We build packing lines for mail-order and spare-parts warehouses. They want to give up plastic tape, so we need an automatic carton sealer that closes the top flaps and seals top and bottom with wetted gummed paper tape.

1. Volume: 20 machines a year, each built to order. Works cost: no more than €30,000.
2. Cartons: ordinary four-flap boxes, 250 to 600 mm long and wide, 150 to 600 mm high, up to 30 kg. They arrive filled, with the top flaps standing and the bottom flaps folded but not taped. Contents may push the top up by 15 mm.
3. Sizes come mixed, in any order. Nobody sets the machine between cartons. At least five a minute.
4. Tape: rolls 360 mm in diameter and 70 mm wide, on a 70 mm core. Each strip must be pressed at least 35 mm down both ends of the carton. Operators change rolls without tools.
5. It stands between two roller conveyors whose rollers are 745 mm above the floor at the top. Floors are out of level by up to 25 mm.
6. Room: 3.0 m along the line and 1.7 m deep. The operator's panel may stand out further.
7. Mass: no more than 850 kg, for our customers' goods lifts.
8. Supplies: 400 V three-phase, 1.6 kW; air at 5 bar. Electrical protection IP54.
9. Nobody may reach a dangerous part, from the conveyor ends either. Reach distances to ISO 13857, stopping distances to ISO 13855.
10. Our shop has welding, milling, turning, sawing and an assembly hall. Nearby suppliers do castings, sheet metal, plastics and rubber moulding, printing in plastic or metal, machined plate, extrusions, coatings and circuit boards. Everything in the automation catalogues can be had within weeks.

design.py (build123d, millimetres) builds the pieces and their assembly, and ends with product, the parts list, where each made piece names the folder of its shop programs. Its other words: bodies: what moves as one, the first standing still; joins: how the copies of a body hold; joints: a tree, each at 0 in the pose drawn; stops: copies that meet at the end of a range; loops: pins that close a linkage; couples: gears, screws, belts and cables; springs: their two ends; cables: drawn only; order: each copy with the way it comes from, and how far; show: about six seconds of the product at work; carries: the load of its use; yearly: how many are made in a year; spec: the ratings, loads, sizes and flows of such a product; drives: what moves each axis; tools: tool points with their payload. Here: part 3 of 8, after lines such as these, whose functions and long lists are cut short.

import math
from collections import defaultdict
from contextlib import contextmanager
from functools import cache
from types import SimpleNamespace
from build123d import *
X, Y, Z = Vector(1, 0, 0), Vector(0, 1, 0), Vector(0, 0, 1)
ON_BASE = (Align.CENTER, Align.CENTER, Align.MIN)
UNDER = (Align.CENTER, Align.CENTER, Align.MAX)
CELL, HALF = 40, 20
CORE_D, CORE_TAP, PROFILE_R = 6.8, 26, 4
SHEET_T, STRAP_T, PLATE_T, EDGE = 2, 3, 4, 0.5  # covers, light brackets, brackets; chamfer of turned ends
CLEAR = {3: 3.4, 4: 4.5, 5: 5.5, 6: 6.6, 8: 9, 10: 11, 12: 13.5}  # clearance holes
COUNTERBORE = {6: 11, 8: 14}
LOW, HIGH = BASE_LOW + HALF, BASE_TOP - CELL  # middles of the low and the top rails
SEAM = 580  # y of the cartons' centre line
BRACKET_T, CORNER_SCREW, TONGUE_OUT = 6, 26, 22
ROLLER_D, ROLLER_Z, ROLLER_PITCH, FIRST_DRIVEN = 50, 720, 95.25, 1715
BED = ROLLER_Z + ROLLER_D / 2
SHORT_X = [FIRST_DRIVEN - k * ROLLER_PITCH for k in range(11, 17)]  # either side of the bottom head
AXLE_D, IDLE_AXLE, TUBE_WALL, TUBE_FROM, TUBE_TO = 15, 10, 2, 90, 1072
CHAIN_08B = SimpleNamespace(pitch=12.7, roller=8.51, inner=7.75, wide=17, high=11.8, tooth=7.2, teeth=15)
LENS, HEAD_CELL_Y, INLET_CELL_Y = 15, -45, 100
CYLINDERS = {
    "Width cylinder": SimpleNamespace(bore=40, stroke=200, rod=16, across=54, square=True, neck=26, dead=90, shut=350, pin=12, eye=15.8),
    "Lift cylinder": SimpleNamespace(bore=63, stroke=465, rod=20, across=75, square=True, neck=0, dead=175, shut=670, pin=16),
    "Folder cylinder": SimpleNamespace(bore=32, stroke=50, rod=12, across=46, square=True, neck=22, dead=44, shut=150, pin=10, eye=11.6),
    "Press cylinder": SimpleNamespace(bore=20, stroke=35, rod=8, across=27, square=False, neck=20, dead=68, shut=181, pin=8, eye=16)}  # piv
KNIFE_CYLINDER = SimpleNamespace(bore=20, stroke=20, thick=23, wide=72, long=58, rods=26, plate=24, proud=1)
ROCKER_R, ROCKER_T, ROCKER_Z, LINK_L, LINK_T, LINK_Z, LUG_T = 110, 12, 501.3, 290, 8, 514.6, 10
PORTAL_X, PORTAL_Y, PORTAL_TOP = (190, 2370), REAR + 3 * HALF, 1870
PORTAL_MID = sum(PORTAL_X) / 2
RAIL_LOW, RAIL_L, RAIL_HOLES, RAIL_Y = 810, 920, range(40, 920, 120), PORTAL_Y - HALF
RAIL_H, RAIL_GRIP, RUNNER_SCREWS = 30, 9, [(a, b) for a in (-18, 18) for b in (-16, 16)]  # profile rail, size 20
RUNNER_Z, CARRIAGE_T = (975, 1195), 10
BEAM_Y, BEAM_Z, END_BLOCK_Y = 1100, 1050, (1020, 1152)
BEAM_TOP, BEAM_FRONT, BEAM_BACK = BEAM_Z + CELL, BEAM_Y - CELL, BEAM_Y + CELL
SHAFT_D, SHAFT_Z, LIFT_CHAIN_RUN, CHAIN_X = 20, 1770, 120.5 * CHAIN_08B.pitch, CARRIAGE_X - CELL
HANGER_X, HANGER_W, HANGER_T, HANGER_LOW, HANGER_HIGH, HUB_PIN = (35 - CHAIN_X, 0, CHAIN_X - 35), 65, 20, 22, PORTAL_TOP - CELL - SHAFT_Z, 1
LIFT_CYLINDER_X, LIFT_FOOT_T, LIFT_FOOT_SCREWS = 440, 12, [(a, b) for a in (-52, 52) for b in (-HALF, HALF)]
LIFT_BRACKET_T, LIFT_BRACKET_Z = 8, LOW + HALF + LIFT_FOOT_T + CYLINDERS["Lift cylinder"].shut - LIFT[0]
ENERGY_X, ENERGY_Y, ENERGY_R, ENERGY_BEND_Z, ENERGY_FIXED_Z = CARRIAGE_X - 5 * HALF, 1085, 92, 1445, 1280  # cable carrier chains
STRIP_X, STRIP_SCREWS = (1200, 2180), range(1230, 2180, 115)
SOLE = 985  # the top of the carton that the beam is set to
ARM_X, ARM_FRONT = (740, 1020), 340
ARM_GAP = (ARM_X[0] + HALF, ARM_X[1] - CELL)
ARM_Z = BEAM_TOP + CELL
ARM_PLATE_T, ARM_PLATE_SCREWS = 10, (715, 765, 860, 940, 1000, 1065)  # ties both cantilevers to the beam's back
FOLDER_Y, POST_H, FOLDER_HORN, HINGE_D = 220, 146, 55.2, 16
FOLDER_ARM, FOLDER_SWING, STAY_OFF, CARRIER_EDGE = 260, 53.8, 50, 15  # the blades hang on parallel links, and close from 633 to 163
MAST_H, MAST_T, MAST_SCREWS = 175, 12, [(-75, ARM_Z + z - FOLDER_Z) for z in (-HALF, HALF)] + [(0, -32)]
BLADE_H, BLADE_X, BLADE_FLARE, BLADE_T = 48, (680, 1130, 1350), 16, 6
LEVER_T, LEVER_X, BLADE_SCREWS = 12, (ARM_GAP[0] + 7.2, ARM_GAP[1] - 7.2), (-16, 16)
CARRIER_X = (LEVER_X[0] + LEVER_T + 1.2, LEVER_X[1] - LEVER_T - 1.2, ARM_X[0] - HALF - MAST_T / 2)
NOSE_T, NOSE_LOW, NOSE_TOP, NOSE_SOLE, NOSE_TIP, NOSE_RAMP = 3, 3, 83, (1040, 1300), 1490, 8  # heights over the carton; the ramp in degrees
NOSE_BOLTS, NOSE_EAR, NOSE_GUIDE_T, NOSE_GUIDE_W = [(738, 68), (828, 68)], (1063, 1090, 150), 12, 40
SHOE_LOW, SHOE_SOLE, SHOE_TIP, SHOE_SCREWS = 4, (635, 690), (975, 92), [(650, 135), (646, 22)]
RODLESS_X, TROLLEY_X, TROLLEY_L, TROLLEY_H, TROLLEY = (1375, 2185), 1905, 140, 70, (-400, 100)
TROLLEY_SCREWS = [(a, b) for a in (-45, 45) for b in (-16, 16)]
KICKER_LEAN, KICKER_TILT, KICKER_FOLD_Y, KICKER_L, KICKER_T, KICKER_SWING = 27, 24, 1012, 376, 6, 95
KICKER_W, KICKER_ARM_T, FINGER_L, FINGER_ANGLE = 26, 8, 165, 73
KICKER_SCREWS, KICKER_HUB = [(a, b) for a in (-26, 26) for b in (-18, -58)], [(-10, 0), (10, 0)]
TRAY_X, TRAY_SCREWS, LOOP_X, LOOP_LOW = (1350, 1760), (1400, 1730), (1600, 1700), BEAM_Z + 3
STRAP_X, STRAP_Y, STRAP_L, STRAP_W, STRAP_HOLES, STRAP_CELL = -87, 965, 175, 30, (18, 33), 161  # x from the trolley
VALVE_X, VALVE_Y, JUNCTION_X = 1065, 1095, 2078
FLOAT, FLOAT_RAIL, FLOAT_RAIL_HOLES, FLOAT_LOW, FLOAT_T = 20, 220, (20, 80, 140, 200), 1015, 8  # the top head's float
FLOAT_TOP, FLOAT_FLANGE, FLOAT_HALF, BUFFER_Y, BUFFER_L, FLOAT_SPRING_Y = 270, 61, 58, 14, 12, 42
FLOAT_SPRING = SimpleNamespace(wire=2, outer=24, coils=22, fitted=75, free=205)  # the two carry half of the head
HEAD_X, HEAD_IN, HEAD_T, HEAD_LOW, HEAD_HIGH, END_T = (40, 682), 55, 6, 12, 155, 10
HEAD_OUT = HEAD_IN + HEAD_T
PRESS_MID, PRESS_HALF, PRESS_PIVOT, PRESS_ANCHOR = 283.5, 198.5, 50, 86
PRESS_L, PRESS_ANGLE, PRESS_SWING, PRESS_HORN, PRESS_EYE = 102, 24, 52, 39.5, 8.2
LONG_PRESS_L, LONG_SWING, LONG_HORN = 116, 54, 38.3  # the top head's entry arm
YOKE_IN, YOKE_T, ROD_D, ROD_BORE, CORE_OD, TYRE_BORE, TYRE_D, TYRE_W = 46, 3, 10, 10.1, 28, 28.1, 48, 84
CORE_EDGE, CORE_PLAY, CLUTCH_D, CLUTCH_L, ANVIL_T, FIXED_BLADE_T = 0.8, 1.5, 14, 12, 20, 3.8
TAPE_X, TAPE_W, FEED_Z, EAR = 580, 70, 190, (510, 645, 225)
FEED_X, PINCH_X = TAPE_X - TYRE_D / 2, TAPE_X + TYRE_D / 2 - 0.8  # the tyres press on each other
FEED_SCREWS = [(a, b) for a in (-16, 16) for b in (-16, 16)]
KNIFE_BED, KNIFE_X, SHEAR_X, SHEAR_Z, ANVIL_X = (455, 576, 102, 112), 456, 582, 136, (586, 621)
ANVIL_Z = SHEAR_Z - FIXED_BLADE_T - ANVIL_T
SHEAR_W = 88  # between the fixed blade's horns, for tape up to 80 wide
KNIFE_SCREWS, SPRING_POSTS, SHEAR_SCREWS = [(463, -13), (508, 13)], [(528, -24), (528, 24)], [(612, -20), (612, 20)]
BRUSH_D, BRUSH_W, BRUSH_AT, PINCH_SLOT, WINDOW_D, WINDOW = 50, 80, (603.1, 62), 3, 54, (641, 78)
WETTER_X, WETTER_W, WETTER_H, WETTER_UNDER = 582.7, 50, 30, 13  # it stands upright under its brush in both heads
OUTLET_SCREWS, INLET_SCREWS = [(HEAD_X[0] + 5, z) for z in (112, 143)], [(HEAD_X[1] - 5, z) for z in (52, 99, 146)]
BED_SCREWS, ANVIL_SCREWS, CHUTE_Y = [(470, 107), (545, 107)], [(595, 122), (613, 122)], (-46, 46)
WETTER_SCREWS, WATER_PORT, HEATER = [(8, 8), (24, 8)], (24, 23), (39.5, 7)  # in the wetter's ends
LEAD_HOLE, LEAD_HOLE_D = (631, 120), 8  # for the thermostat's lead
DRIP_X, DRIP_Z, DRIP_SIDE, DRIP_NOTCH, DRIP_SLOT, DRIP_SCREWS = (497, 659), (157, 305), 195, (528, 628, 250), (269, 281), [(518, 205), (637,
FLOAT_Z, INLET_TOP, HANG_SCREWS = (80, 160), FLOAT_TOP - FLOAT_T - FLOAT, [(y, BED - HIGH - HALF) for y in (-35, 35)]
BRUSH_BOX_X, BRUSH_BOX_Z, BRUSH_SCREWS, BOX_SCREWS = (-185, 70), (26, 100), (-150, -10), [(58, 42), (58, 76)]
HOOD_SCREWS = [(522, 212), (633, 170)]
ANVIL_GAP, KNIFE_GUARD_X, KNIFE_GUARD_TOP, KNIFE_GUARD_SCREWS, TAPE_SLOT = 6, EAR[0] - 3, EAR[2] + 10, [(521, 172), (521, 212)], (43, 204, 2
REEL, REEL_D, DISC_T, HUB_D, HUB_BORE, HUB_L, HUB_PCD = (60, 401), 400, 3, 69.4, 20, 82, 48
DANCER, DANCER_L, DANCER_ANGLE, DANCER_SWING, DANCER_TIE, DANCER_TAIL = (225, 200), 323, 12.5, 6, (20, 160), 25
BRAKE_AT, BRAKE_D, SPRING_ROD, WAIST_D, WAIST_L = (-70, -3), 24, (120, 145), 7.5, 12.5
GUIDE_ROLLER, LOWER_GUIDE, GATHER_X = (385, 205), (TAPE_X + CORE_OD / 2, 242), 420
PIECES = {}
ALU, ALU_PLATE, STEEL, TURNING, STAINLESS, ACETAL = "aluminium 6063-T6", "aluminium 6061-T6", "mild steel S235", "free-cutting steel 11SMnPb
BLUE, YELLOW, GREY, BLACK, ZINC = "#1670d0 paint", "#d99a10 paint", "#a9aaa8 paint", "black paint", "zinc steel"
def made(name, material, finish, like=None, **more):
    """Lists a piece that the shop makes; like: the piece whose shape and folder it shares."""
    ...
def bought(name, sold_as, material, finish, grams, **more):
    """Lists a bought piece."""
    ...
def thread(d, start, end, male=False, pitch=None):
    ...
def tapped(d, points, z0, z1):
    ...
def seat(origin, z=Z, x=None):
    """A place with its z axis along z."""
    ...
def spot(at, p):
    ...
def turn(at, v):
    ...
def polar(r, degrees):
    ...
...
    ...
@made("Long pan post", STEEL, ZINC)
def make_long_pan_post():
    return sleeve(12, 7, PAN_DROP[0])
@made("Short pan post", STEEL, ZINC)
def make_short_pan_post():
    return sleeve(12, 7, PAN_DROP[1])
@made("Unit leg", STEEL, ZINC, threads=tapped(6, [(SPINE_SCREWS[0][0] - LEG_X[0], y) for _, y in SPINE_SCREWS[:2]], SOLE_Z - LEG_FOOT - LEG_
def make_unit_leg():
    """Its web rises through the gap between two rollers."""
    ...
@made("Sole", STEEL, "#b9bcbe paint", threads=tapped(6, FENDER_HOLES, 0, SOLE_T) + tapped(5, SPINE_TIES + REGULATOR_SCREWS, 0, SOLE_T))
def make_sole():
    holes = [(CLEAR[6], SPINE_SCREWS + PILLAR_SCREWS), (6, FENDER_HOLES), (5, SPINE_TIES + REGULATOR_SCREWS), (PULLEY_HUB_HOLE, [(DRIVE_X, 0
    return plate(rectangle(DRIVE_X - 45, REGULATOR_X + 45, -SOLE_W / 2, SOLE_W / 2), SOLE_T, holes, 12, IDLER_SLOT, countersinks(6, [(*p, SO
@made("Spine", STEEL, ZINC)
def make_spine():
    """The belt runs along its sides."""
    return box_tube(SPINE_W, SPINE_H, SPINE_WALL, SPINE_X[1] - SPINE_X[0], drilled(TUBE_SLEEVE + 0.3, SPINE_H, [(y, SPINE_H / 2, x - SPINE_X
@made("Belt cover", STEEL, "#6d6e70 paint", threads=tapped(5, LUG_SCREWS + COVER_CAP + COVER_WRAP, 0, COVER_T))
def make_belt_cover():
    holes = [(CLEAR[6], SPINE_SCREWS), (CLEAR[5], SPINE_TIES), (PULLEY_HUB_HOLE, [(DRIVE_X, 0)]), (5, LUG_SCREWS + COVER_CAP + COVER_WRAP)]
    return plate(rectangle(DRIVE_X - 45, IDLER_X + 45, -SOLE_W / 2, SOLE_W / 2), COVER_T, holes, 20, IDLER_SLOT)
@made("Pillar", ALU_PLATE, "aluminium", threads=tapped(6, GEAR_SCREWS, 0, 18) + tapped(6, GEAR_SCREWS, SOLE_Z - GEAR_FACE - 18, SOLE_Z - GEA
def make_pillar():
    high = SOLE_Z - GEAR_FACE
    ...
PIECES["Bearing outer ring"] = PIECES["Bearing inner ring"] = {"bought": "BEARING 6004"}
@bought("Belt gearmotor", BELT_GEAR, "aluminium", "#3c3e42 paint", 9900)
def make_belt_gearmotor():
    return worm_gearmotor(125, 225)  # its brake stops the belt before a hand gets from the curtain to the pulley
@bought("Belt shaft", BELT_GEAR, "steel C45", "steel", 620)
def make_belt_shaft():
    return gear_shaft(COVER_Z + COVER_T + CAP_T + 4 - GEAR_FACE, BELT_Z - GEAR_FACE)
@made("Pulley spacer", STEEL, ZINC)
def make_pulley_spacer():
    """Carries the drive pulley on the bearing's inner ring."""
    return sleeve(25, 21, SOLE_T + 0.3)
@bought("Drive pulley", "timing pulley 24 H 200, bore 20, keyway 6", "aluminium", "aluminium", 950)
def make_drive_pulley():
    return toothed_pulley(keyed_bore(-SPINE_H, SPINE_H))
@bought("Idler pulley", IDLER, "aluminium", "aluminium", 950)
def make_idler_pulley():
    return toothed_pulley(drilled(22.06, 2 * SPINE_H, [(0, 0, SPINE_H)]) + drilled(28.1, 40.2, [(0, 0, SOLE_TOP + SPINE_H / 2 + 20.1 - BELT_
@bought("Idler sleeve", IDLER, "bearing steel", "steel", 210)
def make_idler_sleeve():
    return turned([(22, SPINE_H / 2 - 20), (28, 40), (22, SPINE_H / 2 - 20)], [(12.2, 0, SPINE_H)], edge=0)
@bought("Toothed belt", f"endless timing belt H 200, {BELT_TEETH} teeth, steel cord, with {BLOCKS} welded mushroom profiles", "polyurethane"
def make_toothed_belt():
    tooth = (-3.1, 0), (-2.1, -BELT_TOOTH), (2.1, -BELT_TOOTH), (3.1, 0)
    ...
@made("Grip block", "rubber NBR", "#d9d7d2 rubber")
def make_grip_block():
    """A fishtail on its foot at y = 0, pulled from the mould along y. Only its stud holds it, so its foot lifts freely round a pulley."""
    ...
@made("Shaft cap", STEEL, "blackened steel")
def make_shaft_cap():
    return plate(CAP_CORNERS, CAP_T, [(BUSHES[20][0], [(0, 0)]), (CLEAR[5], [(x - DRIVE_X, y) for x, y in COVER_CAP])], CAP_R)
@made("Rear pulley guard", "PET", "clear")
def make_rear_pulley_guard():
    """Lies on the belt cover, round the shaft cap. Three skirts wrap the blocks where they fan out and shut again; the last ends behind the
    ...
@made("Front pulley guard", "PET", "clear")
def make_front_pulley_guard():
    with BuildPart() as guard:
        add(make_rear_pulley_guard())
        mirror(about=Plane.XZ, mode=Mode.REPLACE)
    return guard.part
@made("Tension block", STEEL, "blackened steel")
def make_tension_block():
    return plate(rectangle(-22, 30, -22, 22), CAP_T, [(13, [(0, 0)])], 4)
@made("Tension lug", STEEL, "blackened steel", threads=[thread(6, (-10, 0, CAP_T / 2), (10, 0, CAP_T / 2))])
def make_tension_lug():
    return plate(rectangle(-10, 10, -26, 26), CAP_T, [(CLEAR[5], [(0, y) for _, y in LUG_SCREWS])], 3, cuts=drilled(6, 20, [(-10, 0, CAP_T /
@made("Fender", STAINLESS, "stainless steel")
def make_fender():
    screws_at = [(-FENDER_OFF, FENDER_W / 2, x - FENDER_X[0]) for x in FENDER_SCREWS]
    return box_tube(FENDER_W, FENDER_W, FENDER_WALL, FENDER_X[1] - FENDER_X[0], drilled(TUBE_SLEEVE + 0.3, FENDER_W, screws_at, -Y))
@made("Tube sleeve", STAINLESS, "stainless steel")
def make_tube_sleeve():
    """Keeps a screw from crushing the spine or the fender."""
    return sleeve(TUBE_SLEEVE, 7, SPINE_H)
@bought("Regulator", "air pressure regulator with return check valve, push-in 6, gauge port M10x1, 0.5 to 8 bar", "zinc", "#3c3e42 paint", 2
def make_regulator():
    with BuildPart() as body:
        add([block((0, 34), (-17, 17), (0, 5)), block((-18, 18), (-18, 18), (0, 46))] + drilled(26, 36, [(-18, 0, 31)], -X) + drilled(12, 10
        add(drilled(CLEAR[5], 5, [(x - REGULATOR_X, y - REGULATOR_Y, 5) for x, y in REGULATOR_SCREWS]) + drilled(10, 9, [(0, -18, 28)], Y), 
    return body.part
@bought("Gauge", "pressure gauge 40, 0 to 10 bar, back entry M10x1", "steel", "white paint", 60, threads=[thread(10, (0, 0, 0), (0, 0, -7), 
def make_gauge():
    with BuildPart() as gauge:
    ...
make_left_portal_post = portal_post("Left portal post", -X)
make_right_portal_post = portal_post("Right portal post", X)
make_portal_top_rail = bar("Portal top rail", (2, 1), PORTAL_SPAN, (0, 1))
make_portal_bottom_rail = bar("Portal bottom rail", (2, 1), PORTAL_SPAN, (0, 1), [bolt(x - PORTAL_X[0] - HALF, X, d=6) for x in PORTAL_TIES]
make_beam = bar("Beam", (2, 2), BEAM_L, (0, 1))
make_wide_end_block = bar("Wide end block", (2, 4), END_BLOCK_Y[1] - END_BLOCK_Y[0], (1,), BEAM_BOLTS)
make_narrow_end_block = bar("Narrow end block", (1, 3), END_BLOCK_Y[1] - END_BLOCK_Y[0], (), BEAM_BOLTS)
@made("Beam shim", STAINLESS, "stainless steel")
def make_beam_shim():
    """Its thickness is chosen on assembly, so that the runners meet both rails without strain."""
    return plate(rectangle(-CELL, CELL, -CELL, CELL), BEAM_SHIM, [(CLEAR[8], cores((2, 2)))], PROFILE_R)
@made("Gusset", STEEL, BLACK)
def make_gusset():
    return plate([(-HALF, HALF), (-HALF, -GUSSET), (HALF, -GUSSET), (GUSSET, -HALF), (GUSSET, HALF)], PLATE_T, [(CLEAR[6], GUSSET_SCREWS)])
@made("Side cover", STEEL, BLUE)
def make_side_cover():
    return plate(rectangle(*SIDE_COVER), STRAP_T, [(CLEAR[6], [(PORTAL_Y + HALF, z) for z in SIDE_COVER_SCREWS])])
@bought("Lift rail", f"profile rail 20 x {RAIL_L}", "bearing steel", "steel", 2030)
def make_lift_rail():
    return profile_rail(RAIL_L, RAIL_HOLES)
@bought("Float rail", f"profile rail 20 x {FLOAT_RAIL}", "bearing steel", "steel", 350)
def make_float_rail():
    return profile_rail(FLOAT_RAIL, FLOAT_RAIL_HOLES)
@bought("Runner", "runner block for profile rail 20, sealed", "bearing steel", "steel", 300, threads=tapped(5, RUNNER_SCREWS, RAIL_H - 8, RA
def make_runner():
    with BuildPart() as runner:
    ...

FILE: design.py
@made("Carriage plate", STEEL, GREY)
def make_carriage_plate():
    """x is the height, y runs forward from the rail."""
    front = RAIL_Y - END_BLOCK_Y[0]
    corners = [(RUNNER_Z[0] - 40, -25), (RUNNER_Z[1] + 40, -25), (RUNNER_Z[1] + 40, 70), (BEAM_Z + 80, front), (RUNNER_Z[0] - 40, front)]
    return plate(corners, CARRIAGE_T, [(CLEAR[5], [(z + a, b) for z in RUNNER_Z for a, b in RUNNER_SCREWS]), (CLEAR[8], [(BEAM_Z + z, RAIL_Y - BEAM_Y + y) for y, z in cores((2, 2))])], 5)


made("Yellow carriage plate", STEEL, YELLOW, like="Carriage plate")(make_carriage_plate)
LIFT_UNIT = f"air cylinder 63 x 465, double acting, cushioned, with rod lock, foot flange and {TRANSDUCER}"
LOCK_PORT = air_ports(CYLINDERS["Lift cylinder"])[1] - 40

@bought("Lift cylinder barrel", LIFT_UNIT, "aluminium", "aluminium", 5200)
def make_lift_cylinder_barrel():
    with BuildPart() as barrel:
        add([air_barrel(CYLINDERS["Lift cylinder"], True), block((-65, 65), (-37.5, 37.5), (-LIFT_FOOT_T, 0))] + drilled(11, 20, [(0, 30, LOCK_PORT)], Y))
        add(drilled(CLEAR[6], LIFT_FOOT_T, [(*p, 0) for p in LIFT_FOOT_SCREWS]), mode=Mode.SUBTRACT)
    return barrel.part


@bought("Lift cylinder rod", LIFT_UNIT, "stainless steel", "chrome", 1750, threads=[thread(16, (0, 0, CYLINDERS["Lift cylinder"].shut), (0, 0, CYLINDERS["Lift cylinder"].shut + 32), True, 1.5)])
def make_lift_cylinder_rod():
    return air_rod(CYLINDERS["Lift cylinder"])


PIECES["Rod nut"] = {"bought": "ISO4035 M16x1.5"}  # the rod end of ISO 15552


def make_rod_nut():
    return make_nut(16, 8)


LIFT_BRACKET_SCREWS = [(x, BEAM_Z + z - LIFT_BRACKET_Z) for x in (-30, 30) for z in (-HALF, HALF)]


@made("Lift bracket", STEEL, YELLOW)
def make_lift_bracket():
    return angle(90, 88, BEAM_TOP - LIFT_BRACKET_Z, LIFT_BRACKET_T, (16.5, [(0, PORTAL_Y - BEAM_BACK)]), (CLEAR[6], LIFT_BRACKET_SCREWS))


@made("Hanger", ALU_PLATE, "aluminium")
def make_hanger():
    bolts = drilled(CLEAR[6], HANGER_HIGH + HANGER_LOW, [(x, HANGER_HIGH, HANGER_T / 2) for x in (-HALF, HALF)], -Y)
    return plate(rectangle(-HANGER_W / 2, HANGER_W / 2, -HANGER_LOW, HANGER_HIGH), HANGER_T, [(BUSHES[20][0], [(0, 0)])], 0, cuts=bolts)


@made("Lift shaft", "steel C45", "blackened steel")
def make_lift_shaft():
    with BuildPart() as shaft:
        Cylinder(SHAFT_D / 2, 2 * CHAIN_X + 20)
        add(drilled(6, SHAFT_D, [(0, -SHAFT_D / 2, s * (CHAIN_X - HUB_PIN)) for s in (-1, 1)], Y), mode=Mode.SUBTRACT)
    return shaft.part


@bought("Lift sprocket", "sprocket 08B-1, 15 teeth, bore 20, cross hole 6", "steel C45", "blackened steel", 290)
def make_lift_sprocket():
    with BuildPart() as wheel:
        extrude(sprocket_outline(CHAIN_08B), amount=CHAIN_08B.tooth / 2, both=True)
        Cylinder(20, 23.3, align=ON_BASE)
        add(drilled(SHAFT_D + 0.03, 30, [(0, 0, 25)]) + drilled(6, 40, [(0, -20, HUB_PIN)], Y), mode=Mode.SUBTRACT)
    return wheel.part


@bought("Spring pin", "slotted spring pin ISO 8752 6 x 40, heavy duty", "spring steel", "blackened steel", 6)
def make_spring_pin():
    return turned([(6.04, 40)], [(3.6, 0, 40)])


CHAIN_IDLER = "idler sprocket 08B-1, 15 teeth, on a ball bearing, bore 12"


@bought("Chain idler", CHAIN_IDLER, "steel C45", "blackened steel", 150)
def make_chain_idler():
    with BuildPart() as wheel:
        extrude(sprocket_outline(CHAIN_08B), amount=CHAIN_08B.tooth / 2, both=True)
        Cylinder(20, 14)
        Cylinder(11.03, 14, mode=Mode.SUBTRACT)
        Cylinder(13.05, 8.2, mode=Mode.SUBTRACT)
    return wheel.part


@bought("Chain idler ring", CHAIN_IDLER, "bearing steel", "steel", 55)
def make_chain_idler_ring():
    return turned([(22, 8), (26, 8), (22, 8)], [(12.2, 0, 24)], edge=0)


IDLER_FEET = [(-HALF, 36), (HALF, 36)]


@made("Idler bracket", STEEL, ZINC)
def make_idler_bracket():
    """The idler is set in the slot to tension the chain."""
    high = SHAFT_Z - LIFT_CHAIN_RUN - LOW - HALF
    with BuildPart() as bracket:
        add(angle(70, 50, high + 28, BRACKET_T, (CLEAR[6], IDLER_FEET), (0, [])))
        with BuildSketch(Plane.XZ):
            with Locations((0, high)):
                SlotCenterToCenter(CHAIN_08B.pitch, CLEAR[12], rotation=90)
        extrude(amount=-BRACKET_T, mode=Mode.SUBTRACT)
    return bracket.part


@made("Idler guard", STEEL, BLACK)
def make_idler_guard():
    """Covers the chain where it runs on to the idler."""
    half, below, above = round(pitch_radius(CHAIN_08B)) + 11, 45, 110
    with BuildPart() as guard:
        extrude(Plane.XZ.offset(below) * folded([(-half, -24), (-half, 0), (half, 0), (half, -24)], SHEET_T), amount=-below - above)
        add(drilled(CLEAR[12], SHEET_T, [(0, 0, 0)], Z), mode=Mode.SUBTRACT)
    return guard.part


@bought("Lift chain", "roller chain 08B-1, simplex, 256 pitches", "steel", "blackened steel", 2240)
def make_lift_chain():
    return roller_chain(CHAIN_08B, LIFT_CHAIN_RUN, 0)


CLAMP_W, CLAMP_L, CLAMP_SLOT = 64, 70, CHAIN_08B.wide + 0.2
CLAMP_FLOOR, CLAMP_H = (round(PORTAL_Y - pitch_radius(CHAIN_08B) + s * (CHAIN_08B.high / 2 + 0.04) - END_BLOCK_Y[1], 1) for s in (-1, 1))
CLAMP_TOOTH = 6, 3.9  # between the chain's inner plates, and between two rollers
CLAMP_TEETH = [(BEAM_Z - SHAFT_Z) % CHAIN_08B.pitch + k * CHAIN_08B.pitch for k in range(-2, 2)]


@made("Chain clamp", ALU_PLATE, "aluminium")
def make_chain_clamp():
    """Its four teeth stand in the chain's links, and the cap keeps the chain on them."""
    with BuildPart() as clamp:
        Box(CLAMP_W, CLAMP_L, CLAMP_H, align=ON_BASE)
        with BuildSketch(Plane.XY.offset(CLAMP_FLOOR)):
            Rectangle(CLAMP_SLOT, CLAMP_L)
            with Locations(*[(0, y) for y in CLAMP_TEETH]):
                Rectangle(*CLAMP_TOOTH, mode=Mode.SUBTRACT)
        extrude(amount=CLAMP_H, mode=Mode.SUBTRACT)
        add(drilled(CLEAR[8], CLAMP_H, [(*p, 0) for p in cores((2, 2))], Z), mode=Mode.SUBTRACT)
    return clamp.part


@made("Clamp cap", STEEL, ZINC)
def make_clamp_cap():
    return plate(rectangle(-CLAMP_W / 2, CLAMP_W / 2, -CLAMP_L / 2, CLAMP_L / 2), BRACKET_T, [(CLEAR[8], cores((2, 2)))])


@bought("Chain end", "end bracket for cable carrier chain 40 x 34", "PA6-GF30", "black plastic", 30)
def make_chain_end():
    """Its back lies on z = 0, and the chain leaves it along +y."""
    with BuildPart() as end:
        add([block((-22, 22), (12, 52), (0, 42)), block((-22, 22), (-12, 12), (0, 3))])
        add(drilled(36, 40, [(0, 12, 21)], Y) + drilled(CLEAR[6], 3, [(0, 0, 3)]), mode=Mode.SUBTRACT)
    return end.part


@bought("Small chain end", "end bracket for cable carrier chain 28 x 22", "PA6-GF30", "black plastic", 12)
def make_small_chain_end():
    with BuildPart() as end:
        add([block((-14, 14), (10, 35), (0, 28)), block((-14, 14), (-10, 10), (0, 3))])
        add(drilled(23, 25, [(0, 10, 14)], Y) + drilled(CLEAR[5], 3, [(0, 0, 3)]), mode=Mode.SUBTRACT)
    return end.part


CHAIN_FOOT_HOLE = 56


@made("Chain foot", STEEL, ZINC)
def make_chain_foot():
    return angle(40, 38, CHAIN_FOOT_HOLE + 30, PLATE_T, (CLEAR[6], [(0, 25)]), (CLEAR[6], [(0, CHAIN_FOOT_HOLE)]))


ENERGY_REACH = PORTAL_MID - ENERGY_X - PORTAL_X[0]


@made("Chain arm", STEEL, ZINC, threads=tapped(6, [(ENERGY_REACH, 0)], 0, BRACKET_T))
def make_chain_arm():
    return plate([(-15, -35), (15, -35), (ENERGY_REACH + 20, -15), (ENERGY_REACH + 20, 15), (15, 35), (-15, 35)], BRACKET_T, [(CLEAR[6], [(0, -HALF), (0, HALF)]), (6, [(ENERGY_REACH, 0)])])


@made("Beam strip", STEEL, BLUE)
def make_beam_strip():
    return plate(rectangle(*STRIP_X, -18, 12), SHEET_T, [(CLEAR[6], [(x, 0) for x in STRIP_SCREWS])])


# ---------------------------------------------------------------- cantilevers and flap folders
def cantilever(name, cells, outside):
    on_beam = [bolt(BEAM_Y + y - ARM_FRONT, Y, x, 6) for x, y in cores((cells, 2))]
    posts = [bolt(SEAM + y - ARM_FRONT, -Y, (cells - 1) * HALF) for y in (-FOLDER_Y, FOLDER_Y)]
    return bar(name, (cells, 2), BEAM_BACK - ARM_FRONT, (1,), on_beam + posts + [bolt(SEAM - ARM_FRONT, outside, z) for z in (-HALF, HALF)])


make_head_arm = cantilever("Head arm", 1, X)
make_folder_arm = cantilever("Folder arm", 2, -X)
make_arm_tie = bar("Arm tie", (1, 2), ARM_GAP[1] - ARM_GAP[0], (0, 1))
make_hinge_post = bar("Hinge post", (1, 1), POST_H, (0,), [bolt(POST_H - HALF, -X)])
HORN, SWING_PIN, LEVER_TIE = polar(FOLDER_HORN, FOLDER_SWING / 2), polar(FOLDER_ARM, FOLDER_SWING / 2 - 90), polar(42.5, 150)  # from the hinge, outward and up
ARM_CORES = [(x + a, ARM_Z + b) for cells, x in enumerate(ARM_X, 1) for a, b in cores((cells, 2))]
ARM_PLATE_FIXINGS = [(x, BEAM_Z + z) for x in ARM_PLATE_SCREWS for z in (-HALF, HALF)]


@made("Arm plate", ALU_PLATE, "aluminium")
def make_arm_plate():
    corners = rectangle(ARM_PLATE_SCREWS[0] - 15, ARM_PLATE_SCREWS[-1] + 15, BEAM_Z - CELL, ARM_Z + CELL)
    return plate(corners, ARM_PLATE_T, [(CLEAR[8], ARM_CORES), (CLEAR[6], ARM_PLATE_FIXINGS)], 5)


@made("Hinge shaft", "stainless steel 303", "stainless steel")
def make_hinge_shaft():
    return tapped_rod(HINGE_D, ARM_GAP[1] - ARM_GAP[0], 8, CORE_TAP)


@made("Swing rod", "stainless steel 303", "stainless steel")
def make_swing_rod():
    return tapped_rod(HINGE_D, LEVER_X[1] - LEVER_X[0] - LEVER_T, 8, 18)


@made("Folder lever", ALU_PLATE, "aluminium", threads=tapped(8, [HORN], 0, LEVER_T))
def make_folder_lever():
    """Cranked to pass over the blade."""
    x, y = SWING_PIN
    end = [(x + a, y + b) for a, b in ((14, 58), (14, -4), (6, -12), (-4, -12), (-11, -6), (-11, 40))]
    corners = [(-49, 13), (-43, 34), (61, 39), (66, 14), *end, (-8, -20)]
    return plate(corners, LEVER_T, [(BUSHES[HINGE_D][0], [(0, 0)]), (8, [HORN]), (CLEAR[8], [SWING_PIN, LEVER_TIE])], 4)


@made("Blade carrier", ALU_PLATE, "aluminium", threads=tapped(8, [(STAY_OFF, 0)], 0, LEVER_T) + [thread(5, (-CARRIER_EDGE, v, LEVER_T / 2), (14 - CARRIER_EDGE, v, LEVER_T / 2)) for v in BLADE_SCREWS])
def make_blade_carrier():
    half = [(-CARRIER_EDGE, 24), (8, 24), (STAY_OFF + 13, 11)]
    taps = drilled(5, 14, [(-CARRIER_EDGE, v, LEVER_T / 2) for v in BLADE_SCREWS], X)
    return plate(half + [(x, -y) for x, y in half[::-1]], LEVER_T, [(BUSHES[HINGE_D][0], [(0, 0)]), (8, [(STAY_OFF, 0)])], 3, cuts=taps)

@made("Folder stay", STEEL, ZINC)
def make_folder_stay():
    """Keeps the blade upright."""
    return plate(rectangle(-13, FOLDER_ARM + 13, -13, 13), LINK_T, [(BUSHES[10][0], [(0, 0), (FOLDER_ARM, 0)])], 10)


@made("Folder blade", STAINLESS, "stainless steel")
def make_folder_blade():
    start, knee, end = BLADE_X
    with BuildPart() as blade:
        extrude(folded([(start, 0), (knee, 0), (end, (end - knee) * math.tan(math.radians(BLADE_FLARE)))], BLADE_T), amount=BLADE_H / 2, both=True)
        add(drilled(CLEAR[5], BLADE_T, [(x, 0, v) for x in CARRIER_X for v in BLADE_SCREWS], Y), mode=Mode.SUBTRACT)
    return blade.part


def up_ramp(x, z, run):
    return x + run, z + run * math.tan(math.radians(NOSE_RAMP))


@made("Flap shoe", STEEL, ZINC)
def make_flap_shoe():
    """Irons a side flap flat, and lifts the head over an overfilled carton."""
    (heel, toe), (tip, high), back, neck = SHOE_SOLE, SHOE_TIP, ARM_X[0] - HALF - 6, HEAD_X[1] - 14
    sole = [(heel, SHOE_LOW), (toe, SHOE_LOW), up_ramp(toe, SHOE_LOW, 140), (tip, high), (tip, high + 12), (NOSE_BOLTS[1][0], NOSE_TOP), (back, NOSE_TOP)]
    upright = [(back, HEAD_HIGH), (heel + 5, HEAD_HIGH), (heel + 5, 125), (neck, 112), (neck, 44), (heel, 32)]
    return plate(sole + upright, BRACKET_T, [(CLEAR[5], INLET_SCREWS + SHOE_SCREWS), (CLEAR[6], NOSE_BOLTS)], 4)


@made("Mast", STEEL, ZINC, threads=tapped(8, [(STAY_OFF, 0)], 0, MAST_T))
def make_mast():
    (x, low), top = MAST_SCREWS[0], HORN[0]
    corners = [(x - 17, low - 15), (x + 17, low - 15), (20, -45), (STAY_OFF + 16, -16), (STAY_OFF + 16, 14), (18, 44), (top + 19, MAST_H - 25), (top + 19, MAST_H + 18), (top - 19, MAST_H + 18), (x - 17, -60)]
    return plate(corners, MAST_T, [(CLEAR[6], MAST_SCREWS), (CLEAR[8], [(HORN[0], MAST_H)]), (8, [(STAY_OFF, 0)]), (15, [(0, 0)])], 6)


@made("Mast pin", STEEL, ZINC)
def make_mast_pin():
    return tapped_rod(18, LEVER_X[0] + LEVER_T / 2 - ARM_X[0] + HALF, 8, 17)


@made("Nose", STAINLESS, "stainless steel")
def make_nose():
    """Turns the front flap down and holds both end flaps. It stands on edge in the seam, and the side flaps close beside it."""
    (heel, toe), (front, back, high), root = NOSE_SOLE, NOSE_EAR, NOSE_BOLTS[0][0] - 14
    sole = [(root, 35), (heel, NOSE_LOW), (toe, NOSE_LOW), up_ramp(toe, NOSE_LOW, 120), (NOSE_TIP, NOSE_TOP - 10)]
    return plate(sole + [(NOSE_TIP, NOSE_TOP), (back, NOSE_TOP), (back, high), (front, high), (front, NOSE_TOP), (root, NOSE_TOP)], NOSE_T, [(CLEAR[6], NOSE_BOLTS)], 4)


@made("Nose sleeve", STEEL, ZINC)
def make_nose_sleeve():
    return sleeve(12, 7, HEAD_OUT - NOSE_T / 2)


NOSE_GUIDE_SCREWS = [(0, -HALF), (0, HALF)]


@made("Nose guide", ALU_PLATE, "aluminium")
def make_nose_guide():
    """The nose's ear rises and falls between two of them."""
    return plate(rectangle(-NOSE_GUIDE_W / 2, NOSE_GUIDE_W / 2, 2 - CELL, CELL - 2), NOSE_GUIDE_T, [(CLEAR[6], NOSE_GUIDE_SCREWS)])


RODLESS = f"guided rodless air cylinder 25 x {TROLLEY[1] - TROLLEY[0]}, cushioned, with reed switches"
RODLESS_SCREWS = [(x, y) for x in (RODLESS_X[0] + 25, RODLESS_X[1] - 25) for y in (-HALF, HALF)]


def rodless_section(play=0):
    half = [(26 + play, 0), (26 + play, 36 + play), (10 + play, 36 + play), (10 + play, 42 - play), (16 + play, 42 - play), (16 + play, 50 + play)]
    return Plane.YZ * outline(half + [(-y, z) for y, z in half[::-1]])


@bought("Rodless barrel", RODLESS, "aluminium", "#544a3e paint", 2700)
def make_rodless_barrel():
    with BuildPart() as barrel:
        extrude(Pos(RODLESS_X[0], 0) * rodless_section(), amount=RODLESS_X[1] - RODLESS_X[0])
        for end, limit, s in zip(RODLESS_X, TROLLEY, (-1, 1)):
            add([block(sorted((end, TROLLEY_X + limit + s * TROLLEY_L / 2)), (-30, 30), (0, 56))] + drilled(11, 12, [(end - s * 50, -30, 35)], -Y))  # end cap and its fitting
        add(drilled(CLEAR[6], 56, [(*p, 56) for p in RODLESS_SCREWS]) + drilled(COUNTERBORE[6], 34, [(*p, 56) for p in RODLESS_SCREWS]), mode=Mode.SUBTRACT)
    return barrel.part


@bought("Rodless trolley", RODLESS, "aluminium", "black paint", 620, threads=tapped(6, TROLLEY_SCREWS, TROLLEY_H - 14, TROLLEY_H))
def make_rodless_trolley():
    with BuildPart() as trolley:
        add(block((-TROLLEY_L / 2, TROLLEY_L / 2), (-32, 32), (22, TROLLEY_H)))
        extrude(rodless_section(0.05), amount=TROLLEY_L, both=True, mode=Mode.SUBTRACT)
        add(drilled(6, 14, [(*p, TROLLEY_H) for p in TROLLEY_SCREWS]), mode=Mode.SUBTRACT)
    return trolley.part


# The rotary actuator's back, from the top of the trolley
KICKER_SEAT = Pos(-25, KICKER_FOLD_Y - BEAM_Y) * Rot(X=90 + KICKER_LEAN) * Pos(0, 100) * Rot(Z=KICKER_TILT)
STRAP_SCREWS, LOOP_SCREW = [(STRAP_X, STRAP_Y + y - BEAM_Y) for y in STRAP_HOLES], (-82, -65)


@made("Kicker bracket", STEEL, "#7d8794 paint", threads=tapped(5, [LOOP_SCREW], 0, KICKER_T))
def make_kicker_bracket():
    fold, (out, up) = KICKER_FOLD_Y - BEAM_Y, polar(120, 90 + KICKER_LEAN)
    with BuildPart() as bracket:
        extrude(Plane.YZ * folded([(fold + out, up), (fold, 0), (30, 0)], KICKER_T), amount=62, both=True)
        extrude(outline([(-62, 30), (-105, -40), (-105, fold - 40), (-70, fold - 40), (-70, fold + 15), (-62, fold + 15)]), amount=KICKER_T)
        add(drilled(CLEAR[6], KICKER_T, [(*p, 0) for p in TROLLEY_SCREWS], Z) + drilled(CLEAR[5], KICKER_T, [(*p, 0) for p in STRAP_SCREWS], Z) + drilled(5, KICKER_T, [(*LOOP_SCREW, 0)], Z), mode=Mode.SUBTRACT)
        add(drilled(CLEAR[6], KICKER_T, [spot(KICKER_SEAT, p) for p in KICKER_SCREWS], turn(KICKER_SEAT, -Z)), mode=Mode.SUBTRACT)
    return bracket.part


ROTARY = "semi-rotary air cylinder, rack and pinion, bore 32, 8.4 N m, with table, adjustable end stops, shock absorbers and reed switches"
ROTARY_AXIS, ROTARY_PORTS = seat((0, 0, 28), Y, X), (-25, -55)


@bought("Rotary housing", ROTARY, "aluminium", "#8f9cab paint", 1350, threads=tapped(6, KICKER_SCREWS, 0, 12))
def make_rotary_housing():
    with BuildPart() as housing:
        add(block((-35, 35), (-150, 0), (0, 56)))
        chamfer(housing.edges().filter_by(Axis.Y), 3)
        add([block((x - 3, x + 3), (-150, 0), (52, 56)) for x in (-18, 18)], mode=Mode.SUBTRACT)  # slots for the reed switches
        add([block((-35, 35), (y - 0.5, y + 0.5), (0, 56)) - block((-34, 34), (y - 0.5, y + 0.5), (1, 55)) for y in (-10, -138)], mode=Mode.SUBTRACT)  # the end caps' seams
        add(drilled(9, 2, [(x, -150, z) for x in (-26, 26) for z in (9, 47)], Y), mode=Mode.SUBTRACT)
        add(drilled(11, 10, [(35, y, 28) for y in ROTARY_PORTS], X) + drilled(12, 6, [(x, -150, 28) for x in (-17, 17)], -Y))  # fittings; the end stops' screws
        add(drilled(6, 12, [(*p, 0) for p in KICKER_SCREWS], Z) + drilled(20.06, 60, [(0, 0, 28)], -Y) + drilled(28.1, 20.2, [(0, -29.9, 28)], -Y), mode=Mode.SUBTRACT)
    return housing.part


@bought("Rotary table", ROTARY, "steel", "steel", 280, threads=tapped(5, KICKER_HUB, 1, 11))
def make_rotary_table():
    with BuildPart() as table:
        add(drilled(40, 10.5, [(0, 0, 11)]) + drilled(20, 51, [(0, 0, 1)]) + drilled(28, 20, [(0, 0, -30)]))
        add(drilled(5, 10, [(*p, 11) for p in KICKER_HUB]), mode=Mode.SUBTRACT)
    return table.part


@made("Kicker arm", ALU_PLATE, "aluminium")
def make_kicker_arm():
    """Its finger pushes the rear flap over and holds it flat. The carriage stands with its cells on the carton's rear edge, so that the arm passes behind the side flap."""
    half = KICKER_W / 2
    mitre, tip = half * math.tan(math.radians(FINGER_ANGLE / 2)), Pos(KICKER_L, 0) * Rot(Z=-FINGER_ANGLE)
    corners = [(-20, -half), (KICKER_L - mitre, -half), *[tuple(spot(tip, (FINGER_L, y)))[:2] for y in (-7, 7)], (KICKER_L + mitre, half), (-20, half)]
    return plate(corners, KICKER_ARM_T, [(CLEAR[5], KICKER_HUB)], 6)


@made("Chain tray", STEEL, BLACK)
def make_chain_tray():
    middle = sum(TRAY_X) / 2
    return angle(TRAY_X[1] - TRAY_X[0], 45, 36, STRAP_T, (CLEAR[5], [(middle - LOOP_X[1] - 15, 25)]), (CLEAR[6], [(middle - x, HALF) for x in TRAY_SCREWS]))


@made("Sensor strap", STEEL, ZINC)
def make_sensor_strap():
    """One hangs and one stands. Their cells look across the bed, for the top and the rear edge of the side flap."""
    return angle(STRAP_W, 42, STRAP_L, PLATE_T, (CLEAR[5], [(0, y) for y in STRAP_HOLES]), (CLEAR[6], [(0, STRAP_CELL)]))


@bought("Photocell", "photoelectric sensor, background suppression, range to 600, 24 V, PNP, with foot and plug", "ABS", "black plastic", 45)
def make_photocell():
    with BuildPart() as cell:
        add([block((-10, 10), (-10, 10), (0, 3)), block((LENS - 7, LENS + 7), (-16, 16), (0, 30))])
        add(drilled(CLEAR[6], 3, [(0, 0, 3)]) + drilled(9, 1, [(LENS, y, 30) for y in (-6, 6)]), mode=Mode.SUBTRACT)
    return cell.part


VALVE_FEET, VALVE_SCREWS = [(ARM_X[1] + x - VALVE_X, -70) for x in (-HALF, HALF)], [(-110, 0), (110, 0)]


@made("Valve plate", ALU_PLATE, "aluminium", threads=tapped(5, VALVE_SCREWS, 0, BRACKET_T))
def make_valve_plate():
    return plate([(-120, 42), (-120, -45), (-85, -84), (-5, -84), (120, -45), (120, 42)], BRACKET_T, [(CLEAR[6], VALVE_FEET), (5, VALVE_SCREWS)], 6)


def valve_island(stations, half):
    with BuildPart() as island:
        add(block((-half - 10, half + 10), (-20, 20), (0, 6)))
        extrude(Plane.YZ * outline([(-42, 0), (42, 0), (42, 80), (20, 100), (-16, 100), (-46, 66), (-46, 34), (-42, 34)]), amount=half - 12, both=True)
        pitch = 2 * (half - 24) / stations
        for k in range(stations):
            x = (k - (stations - 1) / 2) * pitch
            add([block((x - 5, x + 5), (-10, 14), (100, 108))] + drilled(10, 12, [(x, -42, 10), (x, -42, 24)], -Y))
        add(drilled(16, 6, [(half - 12, 0, 24)], X) + [block((half - 12, half - 6), (-14, 30), (56, 76)), block((6 - half, 12 - half), (-18, 18), (40, 60))])  # supply, plug and silencer
        add([block((x - 0.4, x + 0.4), (-46, 42), (68, 100)) for x in (k * pitch for k in range(-stations // 2, stations // 2 + 1))], mode=Mode.SUBTRACT)  # the valves' seams
        add(drilled(CLEAR[5], 6, [(s * half, 0, 6) for s in (-1, 1)]), mode=Mode.SUBTRACT)
    return island.part


@bought("Valve island", "valve terminal, 8 solenoid valves 5/2 and 5/3 with regulators, throttles and a creep valve, 24 V 1 W, multipole plug, push-in 6", "aluminium", "#4b4d50 paint", 1900)
def make_valve_island():
    return valve_island(8, VALVE_SCREWS[1][0])


JUNCTION_SCREWS = [(-85, HALF), (85, -HALF)]


@bought("Junction box", "junction box 145 x 95 x 76, IP65, with terminals and lugs", "PC", "#b4b5b3 plastic", 420)
def make_junction_box():
    with BuildPart() as box:
        add(block((-72, 72), (-38, 38), (0, 95)))
        fillet(box.edges().filter_by(Axis.Y), 6)
        add([block((x - 16, x + 16), (y - 10, y + 10), (0, 4)) for x, y in [(x * 0.9, y) for x, y in JUNCTION_SCREWS]])
        add([boss for s in (-1, 1) for boss in drilled(15, 14, [(s * 72, 0, 30), (s * 72, 0, 65)], X * s)])
        add(block((-72, 72), (29, 30), (0, 95)) - block((-69.5, 69.5), (29, 30), (2, 93)), mode=Mode.SUBTRACT)  # the lid's seam
        add(drilled(7, 1.5, [(x, 38, z) for x in (-62, 62) for z in (10, 85)], -Y), mode=Mode.SUBTRACT)  # and its screws
        add([block((-68, 68), (-35, 35), (4, 91))] + drilled(CLEAR[6], 4, [(*p, 4) for p in JUNCTION_SCREWS]), mode=Mode.SUBTRACT)
    return box.part


FLOAT_FIXINGS = [(ARM_Z + z, y) for z in (-HALF, HALF) for y in (-35, 35)]
FLOAT_TAPS, FLOAT_BOLTS = [(FLOAT_LOW + x, 0) for x in FLOAT_RAIL_HOLES], [s * y for y in (BUFFER_Y, FLOAT_SPRING_Y) for s in (-1, 1)]


@made("Float plate", STEEL, ZINC, threads=tapped(5, FLOAT_TAPS, 0, FLOAT_T))
def make_float_plate():
    """x is the height. The head hangs from its flange on two buffers and two springs, and rises until it meets it."""
    top, out = SOLE + FLOAT_TOP, ARM_X[0] - HALF - HEAD_X[1] + END_T / 2
    with BuildPart() as bracket:
        extrude(Plane.XZ * folded([(FLOAT_LOW, 0), (top, 0), (top, FLOAT_FLANGE)], FLOAT_T), amount=FLOAT_HALF, both=True)
        add(drilled(CLEAR[6], FLOAT_T, [(*p, 0) for p in FLOAT_FIXINGS], Z) + drilled(5, FLOAT_T, [(*p, 0) for p in FLOAT_TAPS], Z), mode=Mode.SUBTRACT)
        add(drilled(18, FLOAT_T, [(top, y, out) for y in FLOAT_BOLTS], -X), mode=Mode.SUBTRACT)
    return bracket.part


@made("Float spring", "spring steel", "steel")
def make_float_spring():
    return coil(FLOAT_SPRING)


@made("Spring sleeve", STEEL, ZINC)
def make_spring_sleeve():
    return sleeve(16, 8, FLOAT + FLOAT_T + FLOAT_SPRING.fitted)


@bought("Float buffer", f"rubber buffer ring 25 x 15.5 x {BUFFER_L}, 70 Shore A", "rubber NBR", "black rubber", 4)
def make_float_buffer():
    return sleeve(25, 15.5, BUFFER_L)


@bought("Penny washer", "penny washer 6.4 x 25 x 2", "mild steel", ZINC, 7)
def make_penny_washer():
    return sleeve(25, 6.4, 2)


# ---------------------------------------------------------------- taping heads
PIVOTS = [(PRESS_MID + s * PRESS_HALF, PRESS_PIVOT) for s in (1, -1)]
ANCHOR, PINCH = (PRESS_MID, PRESS_ANCHOR), (PINCH_X, FEED_Z)
SIDE_SCREWS = PIVOTS + [ANCHOR] + BED_SCREWS + ANVIL_SCREWS
DANCER_SEAT = Pos(DANCER[0], 0, DANCER[1]) * Rot(Y=DANCER_ANGLE)
DANCER_STOP = tuple(spot(DANCER_SEAT * Rot(Y=-DANCER_SWING), (-14, 0, 36)))[::2]
REEL_HOLES = [(CLEAR[5], [DANCER, SPRING_ROD]), (CLEAR[8], [REEL]), (5, [DANCER_STOP])]


def on_wetter(up, y, z):
    """A point of the wetter's end, in a head whose z points up (1) or down (-1)."""
    return WETTER_X + y, BRUSH_AT[1] - up * (WETTER_UNDER + WETTER_H - z)


def head_plate(up, more_corners, more_holes, ear=EAR[2], cuts=()):
    corners = [(HEAD_X[0], HEAD_HIGH), (HEAD_X[0], HEAD_LOW), (HEAD_X[1], HEAD_LOW), (HEAD_X[1], HEAD_HIGH), (EAR[1], HEAD_HIGH), (EAR[1], ear), (EAR[0], ear), (EAR[0], HEAD_HIGH)]
    holes = [(CLEAR[5], SIDE_SCREWS + OUTLET_SCREWS + INLET_SCREWS + [BRUSH_AT] + [on_wetter(up, *p) for p in WETTER_SCREWS]), (11, [on_wetter(up, *p) for p in (WATER_PORT, HEATER)]),
             (BUSHES[12][0], [(FEED_X, FEED_Z)]), (CLEAR[4], [(FEED_X + a, FEED_Z + b) for a, b in FEED_SCREWS]), (LEAD_HOLE_D, [LEAD_HOLE])]
    return plate(corners + more_corners, HEAD_T, holes + more_holes, 4, [(CLEAR[5], PINCH, (PINCH_X + PINCH_SLOT, FEED_Z))], cuts)


@made("Bottom head plate", STEEL, BLUE, threads=tapped(5, DRIP_SCREWS, 0, HEAD_T))
def make_bottom_head_plate():
    """The short rollers' axles drop into its notches."""
    z, wide = BED - ROLLER_Z, IDLE_AXLE + 0.6
    notches = [extrude(Pos(x, z - 10) * SlotCenterToCenter(20, wide, rotation=90), amount=HEAD_T) for x in SHORT_X]
    return head_plate(-1, [], [(CLEAR[5], [LOWER_GUIDE]), (5, DRIP_SCREWS)], LOWER_GUIDE[1] + 13, notches)


@made("Top front plate", STEEL, BLUE, threads=tapped(5, BOX_SCREWS + HOOD_SCREWS + SHOE_SCREWS, 0, HEAD_T))
def make_top_front_plate():
    """The wetting brush comes out through its window."""
    holes = [(CLEAR[5], [DANCER, SPRING_ROD, GUIDE_ROLLER]), (5, BOX_SCREWS + HOOD_SCREWS + SHOE_SCREWS), (WINDOW_D, [WINDOW])]
    return head_plate(1, [(415, HEAD_HIGH), (398, 228), (205, 216), (190, HEAD_HIGH)], holes)


@made("Top rear plate", STEEL, BLUE, threads=tapped(5, BOX_SCREWS + SHOE_SCREWS + KNIFE_GUARD_SCREWS + [DANCER_STOP], 0, HEAD_T))
def make_top_rear_plate():
    """Its arm carries the reel."""
    corners = [(415, HEAD_HIGH), (398, 228), (275, 238), (90, 425), (45, 430), (30, 390), (140, 200), (140, HEAD_HIGH)]
    return head_plate(1, corners, REEL_HOLES + [(CLEAR[5], [GUIDE_ROLLER]), (5, BOX_SCREWS + SHOE_SCREWS + KNIFE_GUARD_SCREWS)])


def edge_taps(points, deep=14):
    """M5 into both sides of a piece that spans the head along its x. points: (y, z)."""
    return [hole for s in (-1, 1) for hole in drilled(5, deep, [(s * HEAD_IN, *p) for p in points], X * -s)]


@made("Inlet plate", STEEL, ZINC, threads=[thread(6, (y, INLET_TOP, END_T / 2), (y, INLET_TOP - 18, END_T / 2)) for y in FLOAT_BOLTS])
def make_inlet_plate():
    holes = [(CLEAR[5], [(b, z + a) for z in FLOAT_Z for a, b in RUNNER_SCREWS]), (CLEAR[6], HANG_SCREWS)]
    taps = edge_taps([(z, END_T / 2) for _, z in INLET_SCREWS]) + drilled(6, 18, [(y, INLET_TOP, END_T / 2) for y in FLOAT_BOLTS], -Y)
    return plate(rectangle(-HEAD_IN, HEAD_IN, 44, INLET_TOP), END_T, holes, 2, cuts=taps)


@made("Outlet plate", STEEL, ZINC)
def make_outlet_plate():
    return plate(rectangle(-HEAD_IN, HEAD_IN, BRUSH_BOX_Z[1] + 2, HEAD_HIGH), END_T, [(CLEAR[6], HANG_SCREWS)], 2, cuts=edge_taps([(z, END_T / 2) for _, z in OUTLET_SCREWS]))


@made("Tie rod", "stainless steel 303", "stainless steel")
def make_tie_rod():
    return tapped_rod(ROD_D, 2 * HEAD_IN, 5, 14)


@made("Pinch rod", "hardened shaft steel", "chrome")
def make_pinch_rod():
    """The clutch's rollers run on it."""
    return tapped_rod(ROD_D, 2 * HEAD_IN, 5, 14)


@made("Yoke rod", "stainless steel 303", "stainless steel")
def make_yoke_rod():
    return tapped_rod(ROD_D, 2 * YOKE_IN, 5, 14)


@made("Anchor rod", "stainless steel 303", "stainless steel")
def make_anchor_rod():
    return tapped_rod(CYLINDERS["Press cylinder"].pin, 2 * HEAD_IN, 5, 14)


@made("Eye rod", "stainless steel 303", "stainless steel")
def make_eye_rod():
    return tapped_rod(CYLINDERS["Press cylinder"].pin, 2 * YOKE_IN, 5, 14)


@made("Anchor sleeve", ALU, "aluminium")
def make_anchor_sleeve():
    return sleeve(12, 9, HEAD_IN - 2 * PRESS_EYE - 0.1)


@bought("Thumb screw", "knurled thumb screw DIN 464 M5 x 16", "stainless steel", "stainless steel", 16, threads=[thread(5, (0, 0, 0), (0, 0, -16), True)])
def make_thumb_screw():
    with BuildPart() as screw:
        add(turned([(10, 7.5), (20, 4)], edge=0.4))
        Cylinder(2.5, 16, align=UNDER)
    return screw.part


def hook_rod(length):
    """Its waist keeps a spring's hook in the middle."""
    end = (ROD_D, (length - WAIST_L) / 2)
    return turned([end, (WAIST_D, WAIST_L), end], [(5, 0, 14), (5, length - 14, length)], edge=0)


@made("Spring rod", "stainless steel 303", "stainless steel")
def make_spring_rod():
    return hook_rod(2 * HEAD_IN)


@made("Dancer pin", "stainless steel 303", "stainless steel")
def make_dancer_pin():
    return hook_rod(2 * YOKE_IN)


YOKE_BUSH, YOKE_BUSH_EDGE = [(14.04, 8), (18, HEAD_IN - YOKE_IN - YOKE_T - 0.2)], 0.4


@made("Yoke bush", ACETAL, "black plastic")
def make_yoke_bush():
    return turned(YOKE_BUSH, [(ROD_BORE, 0, 14)], YOKE_BUSH_EDGE)


def yoke(web, corners, holes):
    """Two cheeks across y, joined by a web at x = web; it turns about y."""
    outer = YOKE_IN + YOKE_T
    with BuildPart() as piece:
        extrude(folded([(-50, -outer), (web, -outer), (web, outer), (-50, outer)], YOKE_T), amount=LONG_PRESS_L + 20, both=True)
        extrude(Plane.XZ * outline(corners, 3), amount=outer, both=True, mode=Mode.INTERSECT)
        add(drilled(14, 2 * outer, [(0, -outer, 0)], Y) + drilled(CLEAR[5], 2 * outer, [(x, -outer, z) for x, z in holes], Y), mode=Mode.SUBTRACT)
    return piece.part


PRESS_PIN = polar(PRESS_HORN, 90 + PRESS_ANGLE + PRESS_SWING / 2)
LONG_PIN = polar(LONG_HORN, 90 + PRESS_ANGLE + LONG_SWING / 2)


def press_arm(length, pin):
    """Its leading edge is set back, so that the carton meets the roller first."""
    corners = [(30, -22), (30, 12), (11, 12), (4, 18), (-28, 39), (-44, 24), (-19, 0), (-19, 6 - length), (-12, -length - 11), (10, -length - 11), (11, 6 - length), (0, 24 - length), (0, -42), (11, -22)]
    return yoke(22, corners, [pin, (0, -length)])


@made("Press arm", STEEL, ZINC)
def make_press_arm():
    return press_arm(PRESS_L, PRESS_PIN)


@made("Long press arm", STEEL, ZINC)
def make_long_press_arm():
    """Reaches far enough down the carton's front when a bulge lifts the top head."""
    return press_arm(LONG_PRESS_L, LONG_PIN)


DANCER_RODS = [(0, DANCER_L), DANCER_TIE, BRAKE_AT]


@made("Dancer cheek", STEEL, ZINC)
def make_dancer_cheek():
    """Bowed, so that the reel slides off past it. Its horn carries the brake."""
    (bow, mid), (horn, low), top, tail = DANCER_TIE, BRAKE_AT, DANCER_L + 10, -DANCER_TAIL - 10
    corners = [(-9, tail), (9, tail), (14, 0), (14, 45), (bow + 11, mid), (9, top), (-10, top), (bow - 12, mid), (-9, 48), (-9, 24), (-18, 14),
               (horn - 4, low + 8), (horn - 10, low), (horn - 5, low - 9), (-9, -16)]
    return plate(corners, YOKE_T, [(14, [(0, 0)]), (CLEAR[5], DANCER_RODS + [(0, -DANCER_TAIL)])])


@made("Brake sleeve", "rubber NBR", "black rubber")
def make_brake_sleeve():
    """The spring holds it on the rims of both reel discs, and the tape's pull lifts it off."""
    return sleeve(BRAKE_D, ROD_BORE, 2 * YOKE_IN - 1)


@made("Roller core", "PET", "black plastic")
def make_roller_core():
    return turned([(CORE_OD, 2 * YOKE_IN - CORE_PLAY)], [(ROD_BORE, 0, 2 * YOKE_IN)], CORE_EDGE)


@made("Wide core", "PET", "black plastic")
def make_wide_core():
    return turned([(CORE_OD, 2 * HEAD_IN - CORE_PLAY)], [(ROD_BORE, 0, 2 * HEAD_IN), (CLUTCH_D, 0, CLUTCH_L)], CORE_EDGE)


@bought("Roller clutch", "drawn cup one-way roller clutch HF1012, 10 x 14 x 12", "bearing steel", "steel", 4)
def make_roller_clutch():
    return sleeve(CLUTCH_D + 0.09, ROD_D + 0.04, CLUTCH_L)


@made("Tyre", "rubber NR", "#c4401e rubber")
def make_tyre():
    return sleeve(TYRE_D, TYRE_BORE, TYRE_W)


FEED_CORE_L, FEED_GRUB, FEED_JOURNAL, FEED_SOCKET = HEAD_OUT + 50, HEAD_OUT + 46, (11.97, HEAD_T + 1.2), 22


@made("Feed core", ALU_PLATE, "aluminium", threads=[thread(5, (5, 0, FEED_GRUB), (CORE_OD / 2, 0, FEED_GRUB))])
def make_feed_core():
    with BuildPart() as core:
        add(turned([FEED_JOURNAL, (CORE_OD, FEED_CORE_L - FEED_JOURNAL[1])], [(ROD_D, FEED_CORE_L - FEED_SOCKET, FEED_CORE_L)]))
        add(drilled(5, CORE_OD, [(0, 0, FEED_GRUB)], X), mode=Mode.SUBTRACT)
    return core.part


FEED_UNIT = "planetary gear motor 24 V DC, 30 W, 160 rpm, 1.5 N m, with encoder, shaft 10 with flat"


@bought("Feed motor", FEED_UNIT, "steel", "black paint", 620, threads=tapped(4, FEED_SCREWS, -9, 0))
def make_feed_motor():
    with BuildPart() as motor:
        add([block((-21, 21), (-21, 21), (-42, 0))] + drilled(40, 104, [(0, 0, 0)]))
        add(drilled(4, 9, [(*p, 0) for p in FEED_SCREWS]) + drilled(10.04, 20, [(0, 0, 0)]) + drilled(16.1, 8.2, [(0, 0, -9.9)]), mode=Mode.SUBTRACT)
    return motor.part


@bought("Feed shaft", FEED_UNIT, "steel", "steel", 40)
def make_feed_shaft():
    with BuildPart() as shaft:
        add(drilled(9.98, 49, [(0, 0, 31)]) + drilled(16, 8, [(0, 0, -10)]))
        add(block((4, 6), (-5, 5), (9, 31)), mode=Mode.SUBTRACT)
    return shaft.part


KNIFE_UNIT = f"guided air cylinder {KNIFE_CYLINDER.bore} x {KNIFE_CYLINDER.stroke}, with reed switches"
KNIFE_HALF = KNIFE_CYLINDER.thick / 2
KNIFE_FEET = [(-KNIFE_HALF, -y, x - KNIFE_X) for x, y in KNIFE_SCREWS]
KNIFE_POSTS = [(KNIFE_HALF + KNIFE_CYLINDER.proud, -y, x - KNIFE_X) for x, y in SPRING_POSTS]


@bought("Knife cylinder", KNIFE_UNIT, "aluminium", "aluminium", 260, threads=[thread(5, p, (p[0] + 8, *p[1:])) for p in KNIFE_FEET])
def make_knife_cylinder():
    return guided_body(KNIFE_CYLINDER, drilled(5, 8, KNIFE_FEET, X))


@bought("Knife slide", KNIFE_UNIT, "aluminium", "steel", 190, threads=[thread(5, p, (p[0] - 12, *p[1:])) for p in KNIFE_POSTS])
def make_knife_slide():
    return guided_slide(KNIFE_CYLINDER, drilled(5, 12, KNIFE_POSTS, -X))


def across(points):
    """Points of the head's plan, for a plate whose x spans the head."""
    return [(-y, x) for x, y in points]


@made("Knife bed", ALU_PLATE, "aluminium")
def make_knife_bed():
    start, end, low, high = KNIFE_BED
    taps = edge_taps([(x, z - low) for x, z in BED_SCREWS]) + drilled(5, 14, [(y, end, (high - low) / 2) for y in CHUTE_Y], -Y)
    return plate(rectangle(-HEAD_IN, HEAD_IN, start, end), high - low, [(CLEAR[5], across(KNIFE_SCREWS))], 2, cuts=taps)


@made("Anvil", ALU_PLATE, "aluminium")
def make_anvil():
    """It and the knife bed are lined up, blade on blade, in their screws' clearance."""
    return plate(rectangle(-HEAD_IN, HEAD_IN, *ANVIL_X), ANVIL_T, [(5, across(SHEAR_SCREWS))], 0, cuts=edge_taps([(x, z - ANVIL_Z) for x, z in ANVIL_SCREWS]))


@made("Fixed blade", "stainless steel 420", "steel")
def make_fixed_blade():
    """Two horns beside the tape carry the moving blade."""
    half = [(ANVIL_X[1], 52), (SHEAR_X - 20, 52), (SHEAR_X - 20, SHEAR_W / 2), (SHEAR_X, SHEAR_W / 2)]
    return plate(half + [(x, -y) for x, y in half[::-1]], FIXED_BLADE_T, [(CLEAR[5], SHEAR_SCREWS)], 2)


KNIFE_EDGE, KNIFE_BEVEL, KNIFE_T = [(TAPE_X - 14, -50), (TAPE_X - 3, 50)], 35, 3


@made("Moving blade", "stainless steel 420", "steel")
def make_moving_blade():
    start, end = (Vector(p) for p in KNIFE_EDGE)
    with BuildPart() as blade:
        add(plate([(517, -50), *KNIFE_EDGE, (517, 50)], KNIFE_T, [(6.3, SPRING_POSTS)], 0))
        edge = Plane(start, x_dir=Z.cross(end - start), z_dir=end - start)
        extrude(edge * outline([(0, 0), polar(10, KNIFE_BEVEL), (0, 10)]), amount=120, both=True, mode=Mode.SUBTRACT)
    return blade.part


KNIFE_SPRING = SimpleNamespace(wire=1, outer=9, coils=5, fitted=13, free=18)
DANCER_SPRING = SimpleNamespace(wire=1.8, outer=12, coils=36, free=86, fitted=round(math.dist(SPRING_ROD, tuple(spot(DANCER_SEAT, (0, 0, -DANCER_TAIL)))[::2]) - WAIST_D, 1))


def coil(spring):
    return sleeve(spring.outer, spring.outer - 2 * spring.wire, spring.fitted)


@made("Knife spring", "spring steel", "steel")
def make_knife_spring():
    return coil(KNIFE_SPRING)


@made("Dancer spring", "spring steel", "steel")
def make_dancer_spring():
    return coil(DANCER_SPRING)
